We build hydraulic valve stacks for clamping and lifting cylinders, and need a size 6 sandwich pilot-operated check valve for lines A and B.
It sits between the subplate and the directional valve, and holds the cylinder both ways while that valve is in neutral.

1. Both faces follow ISO 4401-03. In mm from one bolt, seen from below: M5 bolts (0, 0), (40.5, -0.75), (40.5, 31.75), (0, 31); ports T (21.5, 5.1), A (12.7, 15.5), B (30.2, 15.5), P (21.5, 25.9), 7.5 across at most. The upper face also needs a 4 mm locating hole, at least 4 deep, at (33, 31.75).
2. The valve brings the seals for its lower face. The directional valve brings its own.
3. Height 40 mm within 0.1, to suit our stack bolts. Stations stand side by side at 50 mm pitch. Length 110 mm at most over everything, mass 1.1 kg at most.
4. 315 bar working pressure on all ports, proof at 1.5 times that.
5. P and T pass through. A and B flow freely to the cylinder, opening at 1 to 3 bar.
6. 60 l/min in A or B, either way, for no more than 20 bar lost.
7. Pressure in one line releases the other, at no more than 40% of the load pressure. Our directional valves vent A and B to tank in neutral.
8. A shut line leaks no more than 5 drops (0.25 cm3) a minute at 315 bar.
9. One million releases without losing that tightness.
10. Mineral oil, -20 to +80 °C, any mounting attitude.
11. Seals against outside leakage can be renewed with ordinary hand tools.
12. Type and rating are marked permanently.
13. 20,000 a year, as a middle-priced product.
14. The maker is a hydraulics machine shop. Parts must go together without matching or setting by hand, and no joint may need welding or brazing.

The designer's answer:

**What the pressure does**

1. At 315 bar (31.5 N/mm2) every square millimetre counts, so the bores set the loads. Proof is 473 bar. 60 l/min is 1,000,000 mm3/s, so a 34 mm2 passage runs at 29 m/s.

**Holding without drift**

2. Each line is shut by a sprung poppet on a metal seat. A spool would be simpler, but it leaks past its clearance. One of 14 mm with 0.005 mm radial gap, 12 mm long, in oil of 0.04 Pa s, passes π·d·c³·p/(12·η·L), about 1.8 cm3 a minute. The brief allows 0.25.

3. One pilot piston lies between the two poppets, all on one lengthwise axis. Pressure in A pushes it toward B, and the reverse. A piston for each line would need a second 12 mm land and at least one more 5.5 mm gallery. That turns 98 mm over the plugs into 115.5, and the limit is 110.

4. The piston is 14 mm and the seat 8.3 mm. The area ratio is 14²/8.3² = 2.85, so release takes 35% of load pressure. A 13 mm piston on the same seat would need 41%.

5. A 5 mm rod on each end of the piston reaches through the seat. It leaves a ring of 54.1 - 19.6 = 34 mm2 for the oil. The full pilot force is 31.5 × 153.9 = 4.85 kN, or 247 N/mm2 in the rod and 320 on its chamfered tip. Piston, poppets and seats are therefore 16MnCr5, case hardened.

**Getting four lines past one bore**

6. P and T can't run straight. They sit 10.4 mm from the middle, so a 6 mm hole would leave 0.4 mm to the piston bore. Keeping the holes straight with 3 mm walls would shrink the piston to 8.8 mm, and the 40% rule then limits the seat to 5.6 mm. That is 24 mm2 even with no rod in it, or 41 m/s and about twice the loss. So P and T arch round the bore, 6 by 7 mm in section, with 4.1 mm of wall to it.

7. Curved passages call for a casting. The body is ductile iron EN-GJS-600-10, yield 470 N/mm2. EN-GJS-500-7 yields at 320, and proof pressure with the tightest sleeve makes an estimated 375. The mass limit permits iron: a solid block of 84 × 44 × 40 mm is 1.05 kg before any hollow.

8. The upper A and B ports open into inner galleries at the ends of the piston. The lower ones lead through ducts, under those galleries, to outer galleries behind the seats. The bore lies 2 mm above mid height, which leaves 4 mm of iron between inner gallery and duct. On the middle it would be 2 mm. Each outer gallery narrows into its duct without a crotch where a crack could start.

**Seats that let the piston in**

9. A 14 mm piston can't pass an 8.3 mm seat cut in the body. Each seat is therefore a separate sleeve, pressed in after the piston. Its nose is 14.03 mm in the same 14 H6 bore that guides the piston, so one honing serves all three. The fit is 0.011 to 0.030 mm tight, from tolerances alone. An O-ring between two pressed lands has no gap to extrude into.

10. Load pressure pushes the sleeve's collar onto a shoulder in the body. The plug stays 0.5 mm clear of the sleeve, so it can seat on its own flange.

11. The poppet's 90 degree cone meets a 94 degree seat, and so seals on the lapped edge of the bore. A cross hole in the poppet carries load pressure into the spring room, which presses the poppet harder onto its seat.

12. The spring is 0.8 mm wire, 7.3 mm outside, with 10 active coils: 1.5 N/mm. Compressed from 22.5 to 17 mm it gives 8.4 N, and 8.4/54.1 is 1.5 bar.

**Where the motion ends**

13. Each rod stands 0.5 mm off its poppet when both are shut, so neither is held open. After 2.5 mm of lift the poppet meets the plug, and the piston stops on that poppet. Its land is then still 3 mm from the sleeve, so the pilot force never works on a press fit.

14. The plug is M20 × 1.5 with 10 mm engaged. At proof it holds 47.3 × 346 mm2 = 16.4 kN over its 21 mm sealing bore. Tightened to 65 N m, at a torque factor of 0.15, it is preloaded to 65/(0.15 × 0.020 m), about 22 kN, so the flange stays seated. Dry threads, at 0.20, would leave only 16 kN, so the factor has to be measured on oiled plugs before the torque is fixed.

**Making it, at 20,000 a year**

- Body: sand cast round three shell cores, one each for P and T and one for the bore with its galleries. The parting runs through the bore axis, with 1 degree of draft. The bore widens in steps toward each end, so it is machined from outside. Both faces are milled and the bore is honed.
- Piston, sleeves, poppets: turned from bar, case hardened, ground. The sleeve's guide and seat are ground in one holding.
- Plugs: cold headed with hexagon and hollow, then turned, threaded, hardened to class 8.8 and zinc plated.
- Springs: coiled. Nameplate: stamped from 0.5 mm aluminium, with type and 315 bar embossed 0.3 mm high in the same tool.
- Bought: FKM 90 O-rings, four rectangular port seals and two grooved pins. The port seals are 1.78 mm high in 1.4 mm recesses, a squeeze of 21%. They are wider than the recess when free, so they stay in while the valve is handled.

**Assembly**

1. Wash the body, oil the piston and slide it in.
2. Put the O-ring on sleeve A and press the sleeve to its shoulder. Check that the piston still slides.
3. Add poppet, spring, and the plug with its O-ring.
4. Do the same at end B.
5. Proof test, then test opening, release and leakage on both lines.
6. Fix the nameplate with its two pins. It goes on a long side, since the plugs take the ends.
7. Push in the port seals.

**Check against the brief**

1. Faces: missed on one tolerance. Ports are 7.5 mm, the most allowed, but the general tolerance lets them reach 7.7. They need one of +0/-0.2. Places are as in the brief, bolt holes 5.4 and the locating hole 4.5 deep.
2. Lower seals: met.
3. Size and mass: met. Height is 40 mm, with face tolerances that add up to 0.065 of the 0.1 allowed, length 98 of 110 and mass 0.94 of 1.1 kg. Width over the pin heads is 45.6 mm, which leaves 4.4 between stations.
4. Pressure: to be tested. The body's local peak is estimated at 150 N/mm2 at 315 bar, so about 225 at proof. The tightest sleeve adds a steady 150 round its bore, also an estimate. Where the two meet they make 375 at proof, which is 80% of the iron's yield of 470. Its toughness at -20 °C has to be checked.
5. P and T pass through: met. Free flow in A and B opens at 1.5 bar: met by calculation.
6. Loss at 60 l/min: to be tested, estimated at 15 bar.
7. Release at 35%: met by calculation for loads above 12 bar, with the return vented. Below that it is missed, as the 0.5 bar needed against the spring takes it past 40%. Back pressure there pushes against the piston and raises the figure. Any spring within the 1 to 3 bar does this at some low load, so the buyer is asked: may the 40% apply from 15 bar up, which leaves room for a spring on the strong side?
8. Leakage: to be tested.
9. One million releases: to be tested. There is no pre-opening stage, so a loaded line opens at once. An undamped blow could reach an estimated 600 N/mm2 in the rod and 780 on its tip. It would also put about 500 on the plug's 24 mm2 stop, which is only class 8.8. The fatigue of all three must be worked out before release, and if one falls short, the piston needs damping.
10. Oil and temperature: to be tested at -20 °C, which is near the cold limit of FKM. Attitude: met, as springs seat the poppets with 8.4 N, while piston and poppet together weigh 0.24 N.
11. Outside seals: met. Plugs take a 22 mm spanner and port seals lift out with a pick. A worn seat needs a puller, and the piston comes out only after a sleeve.
12. Marking: met. The nameplate is fixed for good, and type and 315 bar are embossed on it, so they can't wear off like ink. Neighbouring stations hide it.
13. Price: not costed.
14. No matching, setting, welding or brazing: met. Piston play is 0.010 to 0.029 mm from tolerances alone, at the cost of a little pilot oil leaking past the piston.

**Low loads**

The model that follows still needs more than 40% to open against loads below 12 bar. That keeps it out of production until the buyer agrees.

design.py (build123d, millimetres) builds the pieces and their assembly, and ends with product, the parts list, where each made piece names the folder of its shop programs. Its other words: bodies: what moves as one, the first standing still; joins: how the copies of a body hold; joints: a tree, each at 0 in the pose drawn; holds_by: the pair that keeps a setting, or hand, or load; stops: copies that meet at the end of a range; followers: pushed along until they touch; springs: their two ends; order: each copy with the way it comes from, and how far; show: about six seconds of the product at work; stands: false if it is held, hung or bolted down; mounted: what a wall, door or bench holds; part_of: the larger machine; yearly: how many are made in a year; spec: the ratings, loads, sizes and flows of such a product; tolerances: datums, sizes and fits that matter, by piece.

FILE: design.py
"""Sandwich pilot-operated check valve, size 6: checks in A and B, P and T straight through."""

from math import cos, pi, radians, sin, tan

from build123d import *


# Body: origin amid the ports, midway between the faces; the subplate's side is -y
LENGTH, END_WIDTH = 84, 35.5
MID_LENGTH, WIDTH = 65.5, 44
CORNER_R = 2
STACK = 40  # ISO 4401-03 sandwich height
DRAFT = 1  # both ways from the parting through the bore
POCKET_X, POCKET_W, POCKET_H, POCKET_R, POCKET_FILLET = 32.2, 9, 20, 1, 0.6
POCKET_DEPTH, POCKET_DRAFT = 1.5, 3

# Both faces: ISO 4401-03 (NG6), as x and z
BOLTS = [(-21.5, 15.5), (19, 16.25), (19, -16.25), (-21.5, -15.5)]
PORTS = {"P": (0, 10.4), "A": (-8.8, 0), "T": (0, -10.4), "B": (8.7, 0)}
BOLT_D, PORT_D = 5.4, 7.5
PORT_DEPTH = 7
RECESS_D = 12.4
SEAL_BORE, SEAL_WALL = 9.81, 1.5  # the stock ring at its free size; pushed in, it closes by 0.4 and grips
RECESS_DEPTH, SEAL_H, SEAL_R = 1.4, 1.78, 0.2  # it seals when the subplate squeezes it by 21%
PIN_AT, PIN_D, PIN_DEPTH = (11.5, 16.25), 4, 4.5  # for the directional valve's locating pin
DRILL_POINT = 140

# Cored passages; P and T arch round the bore
ARCH_Z, ARCH_H = 14.3, 6
ARCH_W, CORE_R = 7, 2
INNER_X, INNER_W, INNER_D, INNER_Y = 9.25, 5.5, 19, (3, 5.5)  # A1 and B1: middle, width, arcs and their centres
OUTER_X, OUTER_W, OUTER_D, OUTER_Y = 23, 6, 18, 3.5  # A2 and B2
OUTER_TAPER = 17  # each flank of an outer gallery runs straight on into its duct
DUCT_START, DUCT_H, DUCT_END_R, DUCT_BEND = 4.5, 5, 2.2, 3  # from A2 and B2 to the outer galleries

# Main bore, from the middle outward
AXIS_Y = 2  # leaves room for the ducts
BORE_D, SHOULDER_X, SHOULDER_R = 14, 18.5, 1  # one honed bore takes the piston and both sleeves
THREAD_D, PITCH, THREAD_DEPTH = 20, 1.5, 16.5  # ISO 261 M20x1.5, tapped through into the gallery
GLAND_D, GLAND_DEPTH = 21, 2.8  # for the plug's O-ring
SPOT_D, SPOT_X = 28, 40.5
LEAD, LEAD_ANGLE = 0.5, 30  # lead-in for the sleeves and the O-rings
EDGE, ROOT_R = 0.3, 0.5  # edges and inside corners of the turned pieces

# Valve action: area ratio 2.85, cracking pressure 1.5 bar
SEAT_D, SEAT_LAND, LIFT, ROD_GAP = 8.3, 0.2, 2.5, 0.5
SEAT_ANGLE = 94  # wider than the poppet's cone, which so seals on the lapped edge of the bore
SPRING_WIRE, SPRING_D, SPRING_COILS, SPRING_FREE = 0.8, 7.3, 10, 22.5
SPRING_POCKET, SPRING_LEAD = 7.6, 0.6

# Plug: origin under its flange
HEX_AF, HEAD_H, HEX_CHAMFER = 22, 8.5, 30
FLANGE_D, FLANGE_H = 26, 2.5
SHANK_L, NECK_D, NECK_L, THREAD_CHAMFER = 14, 17.8, 3, 1  # 10 of thread is stronger than the hollow neck
NECK_R = 0.8
SOCKET_D, SOCKET_DEPTH = 14.5, 9  # takes the sleeve's barrel, and ends short of the neck
STOP_D, STOP_DEPTH, PLUG_POCKET = 12, 11, 6  # takes the lifted poppet, then the spring
PLUG_RING = (17.5, 2)  # bore and cord

# Seat sleeve: origin on the face of its collar that bears on the body
NOSE_D, NOSE_L, MOUTH = BORE_D + 0.03, 6.5, 0.7  # pressed in up to the collar
NOSE_LEAD, NOSE_LEAD_ANGLE = 0.1, 15  # on both lands, so that neither shaves the bore
GROOVE_D, GROOVE_W, GROOVE_Z = 11.6, 2, -4.1  # between two pressed lands, so its ring has no gap to extrude into
COLLAR_D, COLLAR_L, COLLAR_EDGE = 17.5, 2, 0.5
BARREL_D, GUIDE_D, BARREL_GAP = 14, 11, 0.5  # the gap lets the plug seat on its flange
WINDOW_D, WINDOW_Z, WINDOWS = 5, 5, 4
SLEEVE_RING = (11.5, 1.5)  # bore and cord

# Poppet: origin on its nose, which is a 90 degree cone
POPPET_D, POPPET_NOSE_D = GUIDE_D - 0.03, 6.7
POPPET_NECK_D, POPPET_NECK_L, POPPET_FLOOR = 9.6, 5, 7
VENT_D, VENT_END, SIDE_HOLE_D, SIDE_HOLE_Z = 3, 3, 2, 3.4  # load pressure into the spring room

# Pilot piston: origin in its middle
PISTON_D, PISTON_L, ROD_D, ROD_R = BORE_D - 0.01, 12, 5, 1  # a rod bears the whole pilot force at 250 MPa
BALANCE_W, BALANCE_DEPTH, BALANCE_PITCH, BALANCE_GROOVES = 1, 0.5, 3, 3

# Nameplate on a milled flat, held by ISO 8746 grooved pins 2 x 5
PLATE_L, PLATE_W, PLATE_T, PLATE_R, PLATE_HOLE = 60, 20, 0.5, 2, 2.3
PLATE_TEXT, TEXT_SIZE, TEXT_PITCH, EMBOSS = ("PO CHECK NG6 A+B", "315 bar"), 4, 7, 0.3  # drawn solid; stamping leaves the backs hollow
FLAT_W, STUD_PITCH, STUD_HOLE_DEPTH = 22, 54, 5.5
STUD_D, STUD_L, STUD_TIP, STUD_HEAD_D, STUD_HEAD_H = 2, 5, 0.6, 3.5, 1.2
RIDGE_D, OVER_RIDGES = 0.4, 2.15  # the pin's three grooves are drawn as the ridges that they raise

SWELL = (STACK / 2 + AXIS_Y) * tan(radians(DRAFT))  # of the outline, at the parting
FLAT_Z = WIDTH / 2 - PLATE_T
DUCT_Y = PORT_DEPTH - STACK / 2
TAP_DRILL = THREAD_D - PITCH
LEAD_L = LEAD / tan(radians(LEAD_ANGLE))
NOSE_LEAD_L = NOSE_LEAD / tan(radians(NOSE_LEAD_ANGLE))
GROOVE_TOP = GROOVE_Z + GROOVE_W / 2
SEAT_FLARE = SEAT_LAND * tan(radians(SEAT_ANGLE / 2))
STOP_X = SPOT_X - SHANK_L + STOP_DEPTH  # where the plug stops the poppet
SEAT_X = SHOULDER_X + COLLAR_L - SEAT_LAND
POPPET_X = SEAT_X - (SEAT_D - POPPET_NOSE_D) / 2
POPPET_L = STOP_X - LIFT - POPPET_X
BARREL_END = SPOT_X - SHANK_L + SOCKET_DEPTH - BARREL_GAP - SHOULDER_X
ROD_END = POPPET_X - ROD_GAP
CONE_L = (POPPET_NECK_D - POPPET_NOSE_D) / 2
HEX_CHAMFER_L = (FLANGE_D - HEX_AF) / 2 * tan(radians(HEX_CHAMFER))
STROKE = ROD_GAP + LIFT
SPRING_X = POPPET_X + POPPET_FLOOR
SPRING_L = STOP_X + PLUG_POCKET - SPRING_X

SUBPLATE_FACE = Plane.XZ.offset(STACK / 2)
VALVE_FACE = Plane.XZ.offset(-STACK / 2)
PARTING = Plane.XZ.offset(-AXIS_Y)


def point_length(d):
    return d / 2 / tan(radians(DRILL_POINT / 2))


def drilled(d, depth):
    """A blind hole with the drill's point, from z = 0 downward."""
    with BuildPart() as hole:
        with BuildSketch(Plane.XZ):
            Polygon((0, 0), (0, -depth - point_length(d)), (d / 2, -depth), (d / 2, 0), align=None)
        revolve(axis=Axis.Z)
    return hole.part


def drafted(sketch, plane, height, angle):
    """A sketch that lies on a plane, raised from it with draft."""
    with BuildPart() as prism:
        extrude(sketch, height, dir=plane.z_dir)
        draft(prism.faces() - prism.faces().filter_by(plane), plane, angle)
    return prism.part


def cast_block(stock=0):
    """The outside of the casting, with stock on both faces."""
    with BuildSketch(PARTING) as outline:
        Rectangle(LENGTH, END_WIDTH)
        Rectangle(MID_LENGTH, WIDTH)
        fillet(outline.vertices(), CORNER_R)
        offset(amount=SWELL)
    skin = SUBPLATE_FACE.offset(stock)
    with BuildSketch(skin) as pocket:  # for the foundry's mark
        grow = stock * tan(radians(POCKET_DRAFT))
        with Locations((POCKET_X, 0)):
            RectangleRounded(POCKET_W + 2 * grow, POCKET_H + 2 * grow, POCKET_R + grow)
    with BuildPart() as block:
        add(drafted(outline.sketch, PARTING, STACK / 2 + AXIS_Y + stock, DRAFT))
        add(drafted(outline.sketch, PARTING.reverse(), STACK / 2 - AXIS_Y + stock, DRAFT))
        add(drafted(pocket.sketch, skin.reverse(), POCKET_DEPTH + stock, POCKET_DRAFT), mode=Mode.SUBTRACT)
        fillet(block.faces().filter_by(Axis.Y).sort_by(Axis.Y)[1].edges(), POCKET_FILLET)
    return block.part


def rounded_core(sketch, plane, width):
    """A sketch, thickened to both sides of a plane, with its rims rounded."""
    with BuildPart() as core:
        extrude(plane * sketch, width / 2, both=True)
        sides = core.faces().sort_by(Axis(plane.origin, plane.z_dir))
        fillet(sides[0].edges() + sides[-1].edges(), CORE_R)
    return core.part


def cored_arch():
    """Passage P; T is its mirror image."""
    port_z = PORTS["P"][1]
    with BuildSketch() as arch:
        with BuildLine(mode=Mode.PRIVATE) as path:
            ThreePointArc((DUCT_Y, port_z), (0, ARCH_Z), (-DUCT_Y, port_z))
        SlotArc(path.wire(), ARCH_H)
    return rounded_core(arch.sketch, Plane.YZ, ARCH_W)


def inner_gallery():
    """Gallery B1."""
    front, back = INNER_Y
    with BuildSketch() as gallery:
        with Locations(((front + back) / 2, 0)):
            SlotCenterToCenter(back - front, INNER_D)
    return rounded_core(gallery.sketch, Plane.YZ.offset(INNER_X), INNER_W)


def outer_gallery():
    """Gallery B2: a pear that narrows and bends into the duct from its port, with no crotch for a crack to start at."""
    r, taper = OUTER_D / 2, radians(OUTER_TAPER)
    near, far = OUTER_X - OUTER_W / 2, OUTER_X + OUTER_W / 2
    floor, roof = DUCT_Y - DUCT_H / 2, DUCT_Y + DUCT_H / 2
    with BuildSketch(Plane.YZ) as pear:
        with Locations((OUTER_Y, 0)):
            Circle(r)
            Polygon((-r / sin(taper), 0), *[(-r * sin(taper), way * r * cos(taper)) for way in (-1, 1)], align=None)
    with BuildSketch() as elbow:
        Polygon((DUCT_START, floor), (far, floor), (far, STACK / 2), (near, STACK / 2), (near, roof), (DUCT_START, roof), align=None)
        fillet(elbow.vertices().sort_by_distance((near, roof))[0], DUCT_BEND)
        fillet(elbow.vertices().sort_by_distance((far, floor))[0], DUCT_BEND + DUCT_H)
        fillet(elbow.vertices().group_by(Axis.X)[0], DUCT_END_R)
    with BuildPart() as core:
        extrude(pear.sketch, LENGTH / 2)
        extrude(elbow.sketch, OUTER_D, both=True, mode=Mode.INTERSECT)
        fillet(core.edges().filter_by(Axis.X, reverse=True).filter_by(Axis.Z, reverse=True), CORE_R)
    return core.part


def cored_galleries():
    """Those of B, and their mirror images for A."""
    cores = [inner_gallery(), outer_gallery()]
    return cores + [core.mirror(Plane.YZ) for core in cores]


def make_body():
    with BuildPart() as body:
        add(cast_block())
        arch = cored_arch()
        add([arch, arch.mirror(Plane.XY), *cored_galleries()], mode=Mode.SUBTRACT)
        with BuildSketch(Plane(origin=(0, AXIS_Y, 0))) as bore:
            steps = [(SHOULDER_X - LEAD_L, BORE_D), (SHOULDER_X, BORE_D + 2 * LEAD), (SHOULDER_X, TAP_DRILL),
                     (SPOT_X - THREAD_DEPTH, TAP_DRILL), (SPOT_X - THREAD_DEPTH, THREAD_D),
                     (SPOT_X - GLAND_DEPTH, THREAD_D), (SPOT_X - GLAND_DEPTH, GLAND_D), (SPOT_X - LEAD_L, GLAND_D),
                     (SPOT_X, GLAND_D + 2 * LEAD), (SPOT_X, SPOT_D), (LENGTH / 2 + 1, SPOT_D), (LENGTH / 2 + 1, 0)]
            Polygon(*[(x, d / 2) for x, d in steps[::-1]], *[(-x, d / 2) for x, d in steps], align=None)
            fillet([bore.vertices().sort_by_distance((x, TAP_DRILL / 2))[0] for x in (-SHOULDER_X, SHOULDER_X)], SHOULDER_R)
        revolve(axis=Axis((0, AXIS_Y, 0), (1, 0, 0)), mode=Mode.SUBTRACT)
        with Locations(SUBPLATE_FACE):
            with Locations(*BOLTS):
                Hole(BOLT_D / 2)
            with Locations(*PORTS.values()):
                Hole(RECESS_D / 2, RECESS_DEPTH)
                add(drilled(PORT_D, PORT_DEPTH), mode=Mode.SUBTRACT)
        with Locations(VALVE_FACE):
            with Locations(*PORTS.values()):
                add(drilled(PORT_D, PORT_DEPTH), rotation=(180, 0, 0), mode=Mode.SUBTRACT)
            with Locations(PIN_AT):
                add(drilled(PIN_D, PIN_DEPTH), rotation=(180, 0, 0), mode=Mode.SUBTRACT)
        with Locations((0, 0, FLAT_Z)):  # nameplate's flat
            Box(LENGTH, FLAT_W, WIDTH, align=(Align.CENTER, Align.CENTER, Align.MIN), mode=Mode.SUBTRACT)
            with GridLocations(STUD_PITCH, 0, 2, 1):
                add(drilled(STUD_D, STUD_HOLE_DEPTH), mode=Mode.SUBTRACT)
    return body.part


def make_piston():
    land = PISTON_L / 2
    with BuildPart() as piston:
        Cylinder(PISTON_D / 2, PISTON_L)
        chamfer(piston.edges().filter_by(GeomType.CIRCLE), EDGE)
        Cylinder(ROD_D / 2, 2 * ROD_END)
        rod_edges = piston.edges().filter_by(GeomType.CIRCLE).group_by(SortBy.RADIUS)[0]
        fillet(rod_edges.filter_by_position(Axis.Z, -land, land), ROD_R)
        ends = piston.edges().filter_by(GeomType.CIRCLE).sort_by(Axis.Z)
        chamfer([ends[0], ends[-1]], EDGE)
        with BuildSketch(Plane.XZ):  # grooves that even out the pressure round the land
            with Locations((PISTON_D / 2, 0)), GridLocations(0, BALANCE_PITCH, 1, BALANCE_GROOVES):
                Rectangle(2 * BALANCE_DEPTH, BALANCE_W)
        revolve(axis=Axis.Z, mode=Mode.SUBTRACT)
    return piston.part


def make_seat_sleeve():
    with BuildPart() as sleeve:
        with BuildSketch(Plane.XZ) as section:
            Polygon(*[(d / 2, z) for d, z in [
                (SEAT_D + 2 * MOUTH, -NOSE_L), (NOSE_D - 2 * NOSE_LEAD, -NOSE_L), (NOSE_D, NOSE_LEAD_L - NOSE_L),
                (NOSE_D, GROOVE_TOP - GROOVE_W), (GROOVE_D, GROOVE_TOP - GROOVE_W), (GROOVE_D, GROOVE_TOP),
                (NOSE_D - 2 * NOSE_LEAD, GROOVE_TOP), (NOSE_D, GROOVE_TOP + NOSE_LEAD_L), (NOSE_D, 0),
                (COLLAR_D - 2 * COLLAR_EDGE, 0), (COLLAR_D, COLLAR_EDGE), (COLLAR_D, COLLAR_L), (BARREL_D, COLLAR_L),
                (BARREL_D, BARREL_END - EDGE), (BARREL_D - 2 * EDGE, BARREL_END),
                (GUIDE_D + 2 * EDGE, BARREL_END), (GUIDE_D, BARREL_END - EDGE), (GUIDE_D, COLLAR_L),
                (SEAT_D + 2 * SEAT_FLARE, COLLAR_L), (SEAT_D, COLLAR_L - SEAT_LAND), (SEAT_D, MOUTH - NOSE_L)]], align=None)
            roots = [(NOSE_D / 2, 0), (BARREL_D / 2, COLLAR_L), (GUIDE_D / 2, COLLAR_L)]
            fillet([section.vertices().sort_by_distance(root)[0] for root in roots], ROOT_R)
        revolve(axis=Axis.Z)
        with Locations((0, 0, WINDOW_Z)), PolarLocations(BARREL_D / 2, WINDOWS):
            Cylinder(WINDOW_D / 2, BARREL_D / 2, rotation=(0, 90, 0), mode=Mode.SUBTRACT)
    return sleeve.part


def make_poppet():
    step_l = (POPPET_D - POPPET_NECK_D) / 2
    with BuildPart() as poppet:
        with BuildSketch(Plane.XZ):
            Polygon(*[(d / 2, z) for d, z in [
                (0, 0), (POPPET_NOSE_D, 0), (POPPET_NECK_D, CONE_L), (POPPET_NECK_D, POPPET_NECK_L),
                (POPPET_D, POPPET_NECK_L + step_l), (POPPET_D, POPPET_L - EDGE), (POPPET_D - 2 * EDGE, POPPET_L),
                (0, POPPET_L)]], align=None)
        revolve(axis=Axis.Z)
        with Locations((0, 0, POPPET_L)):
            Hole(SPRING_POCKET / 2, POPPET_L - POPPET_FLOOR)
            fillet(poppet.edges().filter_by_position(Axis.Z, POPPET_FLOOR, POPPET_FLOOR), ROOT_R)
            add(drilled(VENT_D, POPPET_L - VENT_END), mode=Mode.SUBTRACT)
        with Locations((0, 0, SIDE_HOLE_Z)):
            Cylinder(SIDE_HOLE_D / 2, POPPET_D, rotation=(0, 90, 0), mode=Mode.SUBTRACT)
    return poppet.part


def make_plug():
    with BuildPart() as plug:
        with BuildSketch(Plane.XZ):
            Polygon(*[(d / 2, z) for d, z in [
                (0, -SHANK_L), (THREAD_D - 2 * THREAD_CHAMFER, -SHANK_L), (THREAD_D, THREAD_CHAMFER - SHANK_L),
                (THREAD_D, -NECK_L), (NECK_D, -NECK_L), (NECK_D, 0), (FLANGE_D, 0),
                (FLANGE_D, HEAD_H - HEX_CHAMFER_L), (HEX_AF, HEAD_H), (0, HEAD_H)]], align=None)
        revolve(axis=Axis.Z)
        with BuildSketch(Plane.XY.offset(FLANGE_H)):
            Circle(FLANGE_D)
            RegularPolygon(HEX_AF / 2, 6, major_radius=False, mode=Mode.SUBTRACT)
        extrude(amount=HEAD_H, mode=Mode.SUBTRACT)
        with Locations(Plane.XY.offset(-SHANK_L).reverse()):
            Hole(SOCKET_D / 2, SOCKET_DEPTH)
            Hole(STOP_D / 2, STOP_DEPTH)
            Hole(SPRING_POCKET / 2, STOP_DEPTH + PLUG_POCKET)

        def corners(*places):
            return [plug.edges().filter_by(GeomType.CIRCLE).sort_by_distance((d / 2, 0, z))[0] for d, z in places]

        stop = STOP_DEPTH - SHANK_L
        fillet(corners((NECK_D, 0), (NECK_D, -NECK_L)), NECK_R)
        fillet(corners((SOCKET_D, SOCKET_DEPTH - SHANK_L), (STOP_D, stop), (SPRING_POCKET, stop + PLUG_POCKET)), ROOT_R)
        chamfer(corners((SPRING_POCKET, stop)), SPRING_LEAD)
    return plug.part


def make_spring():
    with BuildPart() as spring:
        with BuildSketch():
            Circle(SPRING_D / 2)
            Circle(SPRING_D / 2 - SPRING_WIRE, mode=Mode.SUBTRACT)
        extrude(amount=SPRING_L)
    return spring.part


def make_nameplate():
    with BuildPart() as plate:
        with BuildSketch():
            RectangleRounded(PLATE_L, PLATE_W, PLATE_R)
            with GridLocations(STUD_PITCH, 0, 2, 1):
                Circle(PLATE_HOLE / 2, mode=Mode.SUBTRACT)
        extrude(amount=PLATE_T)
        with BuildSketch(Plane.XY.offset(PLATE_T)):
            for line, y in zip(PLATE_TEXT, (TEXT_PITCH / 2, -TEXT_PITCH / 2)):
                with Locations((0, y)):
                    Text(line, TEXT_SIZE)
        extrude(amount=EMBOSS)
    return plate.part


def make_port_seal():
    with BuildPart() as seal:
        with BuildSketch():
            Circle(SEAL_BORE / 2 + SEAL_WALL)
            Circle(SEAL_BORE / 2, mode=Mode.SUBTRACT)
        extrude(amount=SEAL_H)
        fillet(seal.edges().filter_by(GeomType.CIRCLE), SEAL_R)
    return seal.part


def make_o_ring(bore, cord):
    with BuildPart() as ring:
        Torus((bore + cord) / 2, cord / 2)
    return ring.part


def make_grooved_pin():
    with BuildPart() as pin:
        Cylinder(STUD_D / 2, STUD_L, align=(Align.CENTER, Align.CENTER, Align.MAX))
        chamfer(pin.edges().sort_by(Axis.Z)[0], STUD_TIP, STUD_TIP / 3)
        with BuildSketch():
            with PolarLocations((OVER_RIDGES - RIDGE_D) / 2, 3):
                Circle(RIDGE_D / 2)
        extrude(amount=STUD_TIP - STUD_L)
        with BuildSketch(Plane.XZ):
            with BuildLine():
                TangentArc((0, STUD_HEAD_H), (STUD_HEAD_D / 2, 0), tangent=(1, 0))
                Polyline((STUD_HEAD_D / 2, 0), (0, 0), (0, STUD_HEAD_H))
            make_face()
        revolve(axis=Axis.Z)
    return pin.part


AXIS_Z = WIDTH / 2 + SWELL
BODY = Pos(0, 0, AXIS_Z)
ENDS = [BODY * Pos(0, AXIS_Y, 0) * Rot(0, angle, 0) for angle in (-90, 90)]  # z runs out to end A, end B

if __name__ == "__main__":
    sleeve, poppet, spring, plug = make_seat_sleeve(), make_poppet(), make_spring(), make_plug()
    sleeve_ring, plug_ring = make_o_ring(*SLEEVE_RING), make_o_ring(*PLUG_RING)
    seal, stud = make_port_seal(), make_grooved_pin()
    assembly = Compound(children=[
        BODY * make_body(),  # Body-1
        ENDS[1] * make_piston(),  # Pilot piston-1
        *[end * Pos(0, 0, SHOULDER_X) * sleeve for end in ENDS],  # Seat sleeve
        *[end * Pos(0, 0, SHOULDER_X + GROOVE_Z) * sleeve_ring for end in ENDS],  # Sleeve O-ring
        *[end * Pos(0, 0, POPPET_X) * poppet for end in ENDS],  # Poppet
        *[end * Pos(0, 0, SPRING_X) * spring for end in ENDS],  # Spring
        *[end * Pos(0, 0, SPOT_X) * Rot(0, 0, 30) * plug for end in ENDS],  # Plug
        *[end * Pos(0, 0, SPOT_X - NECK_L / 2) * plug_ring for end in ENDS],  # Plug O-ring
        *[BODY * SUBPLATE_FACE.location * Pos(x, z, -RECESS_DEPTH) * seal for x, z in PORTS.values()],  # Port seal
        BODY * Pos(0, 0, FLAT_Z) * make_nameplate(),  # Nameplate-1
        *[BODY * Pos(x, 0, FLAT_Z + PLATE_T) * stud for x in (-STUD_PITCH / 2, STUD_PITCH / 2)],  # Grooved pin
    ])

RATED_BAR = 315
SEAT_N, PISTON_N = (round(RATED_BAR / 10 * pi * d ** 2 / 4) for d in (SEAT_D, BORE_D))  # at the rated pressure
SIDES = [(1, "A", -1), (2, "B", 1)]  # copy, line, way out along x
GUIDE_AT = [GUIDE_D / 2, 0, BARREL_END - 3]
SEALING_CONE = "Cone: angle within 0.5 degrees, round within 0.001, run-out to the guide 0.01, Ra 0.2"


def on_axis(x):
    return [x, AXIS_Y, AXIS_Z]


def flow(port, **states):
    """The oil's way from a port of the directional valve's face to that of the subplate's face."""
    x, z = PORTS[port]
    y = STACK / 2 - PORT_DEPTH / 2
    return {"of": "mineral oil", "bar": RATED_BAR, "in": [x, y, AXIS_Z + z], "out": [x, -y, AXIS_Z + z], **states}


product = {
    "name": "Hydraulic sandwich pilot-operated check valve, size 6",
    "yearly": 20000,
    "pieces": {
        # The grade is EN-GJS-600-10, with a yield of 470 MPa
        "Body": {"folder": "body", "material": "ductile iron", "finish": "cast iron",
                 "threads": [{"male": False, "d": THREAD_D, "pitch": PITCH, "from": [way * (SPOT_X - GLAND_DEPTH), AXIS_Y, 0],
                              "to": [way * (SPOT_X - THREAD_DEPTH), AXIS_Y, 0]} for way in (-1, 1)]},
        "Pilot piston": {"folder": "pilot_piston", "material": "case-hardening steel 16MnCr5", "finish": "steel"},
        "Seat sleeve": {"folder": "seat_sleeve", "material": "case-hardening steel 16MnCr5", "finish": "steel"},
        "Poppet": {"folder": "poppet", "material": "case-hardening steel 16MnCr5", "finish": "steel"},
        "Spring": {"folder": "spring", "material": "spring steel", "finish": "steel"},
        "Plug": {"folder": "plug", "material": "bolt steel 23MnB4", "finish": "zinc steel",
                 "threads": [{"male": True, "d": THREAD_D, "pitch": PITCH, "from": [0, 0, -NECK_L], "to": [0, 0, -SHANK_L]}]},
        "Nameplate": {"folder": "nameplate", "material": "aluminium 5052-H32", "finish": "aluminium"},
        "Port seal": {"bought": "rectangular sealing ring 9.81 x 1.5 x 1.78, FKM 90", "material": "rubber FKM",
                      "finish": "#9cbf74 rubber", "grams": 0.17},
        "Sleeve O-ring": {"bought": "ORING 11.5x1.5, FKM 90 Shore A", "material": "rubber FKM", "finish": "#9cbf74 rubber"},
        "Plug O-ring": {"bought": "ORING 17.5x2, FKM 90 Shore A", "material": "rubber FKM", "finish": "#9cbf74 rubber"},
        "Grooved pin": {"bought": "grooved pin 2 x 5, round head, steel, ISO 8746", "material": "mild steel",
                        "finish": "zinc steel", "grams": 0.176},
    },
    "bodies": {"housing": ["Body-1"], "piston": ["Pilot piston-1"], "poppet A": ["Poppet-1"], "poppet B": ["Poppet-2"]},
    # A sleeve is 0.011 to 0.03 tight and holds 1.3 kN or more; the flow pushes it out with 0.15 kN, the load in against its collar
    "joins": [*[[f"Seat sleeve-{n}", "Body-1", "press"] for n in (1, 2)],
              *[[f"Grooved pin-{n}", "Body-1", "press"] for n in (1, 2)],
              *[[f"Port seal-{n}", "Body-1", "press"] for n in (1, 2, 3, 4)]],
    "joints": [
        {"name": "pilot", "type": "slide", "on": "housing", "moves": "piston", "at": on_axis(0), "axis": [1, 0, 0],
         "range": [-STROKE, STROKE], "holds_by": "load"},
        *[{"name": f"lift {line}", "type": "slide", "on": "housing", "moves": f"poppet {line}",
           "at": on_axis(way * SPRING_X), "axis": [way, 0, 0], "range": [0, LIFT]} for n, line, way in SIDES],
    ],
    # Oil from A1 or B1 also lifts its poppet without the piston, from 1.5 bar
    "followers": [{"joint": f"lift {line}", "between": [f"Poppet-{n}", "Pilot piston-1"], "toward": -1} for n, line, way in SIDES],
    # The piston stops on a poppet once that stands on its plug, so that it never pushes on a pressed sleeve
    "stops": [stop for n, line, way in SIDES for stop in (
        {"joint": f"lift {line}", "at": 0, "between": [f"Poppet-{n}", f"Seat sleeve-{n}"]},
        {"joint": f"lift {line}", "at": LIFT, "between": [f"Poppet-{n}", f"Plug-{n}"]},
        {"joint": "pilot", "at": way * STROKE, "between": ["Pilot piston-1", f"Poppet-{n}"]})],
    "springs": [{"copy": f"Spring-{n}", "from": [f"poppet {line}", on_axis(way * SPRING_X)],
                 "to": ["housing", on_axis(way * (SPRING_X + SPRING_L))]} for n, line, way in SIDES],
    "order": [
        {"put": ["Body-1"]},
        {"put": ["Pilot piston-1"], "from": [1, 0, 0], "travel": 70},
        *[step for n, line, way in SIDES for step in (
            {"group": f"seat {line}", "steps": [{"put": [f"Seat sleeve-{n}"]},
                                                {"put": [f"Sleeve O-ring-{n}"], "from": [-way, 0, 0], "travel": 8}]},
            {"put": [f"@seat {line}"], "from": [way, 0, 0], "travel": 35},
            {"put": [f"Poppet-{n}"], "from": [way, 0, 0], "travel": 30},
            {"put": [f"Spring-{n}"], "from": [way, 0, 0], "travel": 20},
            {"group": f"plug {line}", "steps": [{"put": [f"Plug-{n}"]},
                                                {"put": [f"Plug O-ring-{n}"], "from": [-way, 0, 0], "travel": 15}]},
            {"put": [f"@plug {line}"], "from": [way, 0, 0], "travel": 20})],
        {"put": ["Nameplate-1"], "from": [0, 0, 1], "travel": 10},
        {"put": ["Grooved pin-1", "Grooved pin-2"], "from": [0, 0, 1], "travel": 10},
        {"put": [f"Port seal-{n}" for n in (1, 2, 3, 4)], "from": [0, -1, 0], "travel": 10},
    ],
    "show": [{"move": {"pilot": STROKE, "lift A": LIFT}, "seconds": 1.5}, {"move": {"pilot": 0, "lift A": 0}, "seconds": 1.5},
             {"move": {"pilot": -STROKE, "lift B": LIFT}, "seconds": 1.5}, {"move": {"pilot": 0, "lift B": 0}, "seconds": 1.5}],
    "tolerances": {
        "Body": {"general": "ISO 2768-mK", "datums": [[-SPOT_X + 5, -STACK / 2, 0], [0, AXIS_Y, BORE_D / 2]], "features": [
            *[{"at": [way * (SHOULDER_X - NOSE_L / 2), AXIS_Y, BORE_D / 2], "size": "H6", "ra": 0.4} for way in (0, -1, 1)],
            *[{"at": [way * (SPOT_X - GLAND_DEPTH / 2), AXIS_Y, GLAND_D / 2], "size": "H8", "ra": 1.6} for way in (-1, 1)],
            *[{"at": [way * x, AXIS_Y, d / 2], "place": 0.05}
              for way in (-1, 1) for x, d in ((SHOULDER_X, COLLAR_D - 3 * COLLAR_EDGE), (SPOT_X, FLANGE_D - 2))],
            {"at": [-SPOT_X + 5, -STACK / 2, 0], "place": 0.015, "ra": 0.8},
            {"at": [-SPOT_X + 5, STACK / 2, 0], "place": 0.05, "ra": 0.8},
            *[{"at": [x, RECESS_DEPTH - STACK / 2, z + RECESS_D / 2 - 1], "place": 0.05, "ra": 1.6} for x, z in PORTS.values()],
            *[{"at": [x, 0, z], "d": BOLT_D, "size": "H12", "position": 0.1} for x, z in BOLTS]],
            "notes": "Both faces fine milled, flat within 0.01 in 100 (ISO 4401)"},
        "Pilot piston": {"general": "ISO 2768-fH", "features": [
            {"at": [PISTON_D / 2, 0, (n - BALANCE_GROOVES / 2) * BALANCE_PITCH], "size": "h5", "ra": 0.2}
            for n in range(BALANCE_GROOVES + 1)]},
        "Seat sleeve": {"general": "ISO 2768-fH", "datums": [[(COLLAR_D - 3 * COLLAR_EDGE) / 2, 0, 0], GUIDE_AT], "features": [
            *[{"at": [NOSE_D / 2, 0, GROOVE_Z + way * (GROOVE_W / 2 + 0.7)], "size": "h5", "position": 0.02, "ra": 0.4} for way in (-1, 1)],
            {"at": [GROOVE_D / 2, 0, GROOVE_Z], "size": "h9", "ra": 1.6},
            {"at": GUIDE_AT, "size": "H7", "ra": 0.4},
            {"at": [SEAT_D / 2, 0, 0], "size": "H7", "position": 0.01, "ra": 0.2}],
            "notes": SEALING_CONE + "; its edge to the bore lapped"},
        "Poppet": {"general": "ISO 2768-fH", "datums": [[POPPET_D / 2, 0, POPPET_L / 2]], "features": [
            {"at": [POPPET_D / 2, 0, POPPET_L / 2], "size": "h6", "ra": 0.4}],
            "notes": SEALING_CONE},
        "Plug": {"general": "ISO 2768-mK", "features": [
            {"at": [NECK_D / 2, 0, -NECK_L / 2], "size": "h9", "ra": 1.6},
            {"at": [GUIDE_D / 2 - 2 * EDGE, 0, STOP_DEPTH - SHANK_L], "place": 0.05}]},
    },
    "stands": False,
    "mounted": ["Body-1"],
    "part_of": "hydraulic valve stack",
    "spec": {
        "size": [2 * (SPOT_X + HEAD_H), STACK, None],
        "grams": 940,
        "celsius": [-20, 80],
        "mates": [["Body-1", "NG6 valve", [0, -STACK / 2, AXIS_Z], [0, -1, 0]],
                  ["Body-1", "NG6 subplate", [0, STACK / 2, AXIS_Z], [0, 1, 0]]],
        "work": [{"drive": "pilot", "by": "fluid", "out": f"lift {line}", "travel": LIFT, "newtons": SEAT_N, "rated": PISTON_N}
                 for n, line, way in SIDES],
        "loads": [{"in": "Body-1", "bar": RATED_BAR}, {"joint": "pilot", "newtons": PISTON_N}],
        # A and B need 30 mm2 for 60 l/min, and have 32 or more, but as a ring at the seat and not as a round bore
        "flows": [flow("P", bore=6), flow("T", bore=6),
                  *[flow(line, open={"pilot": way * STROKE}, shut={"pilot": 0}) for n, line, way in SIDES]],
    },
}
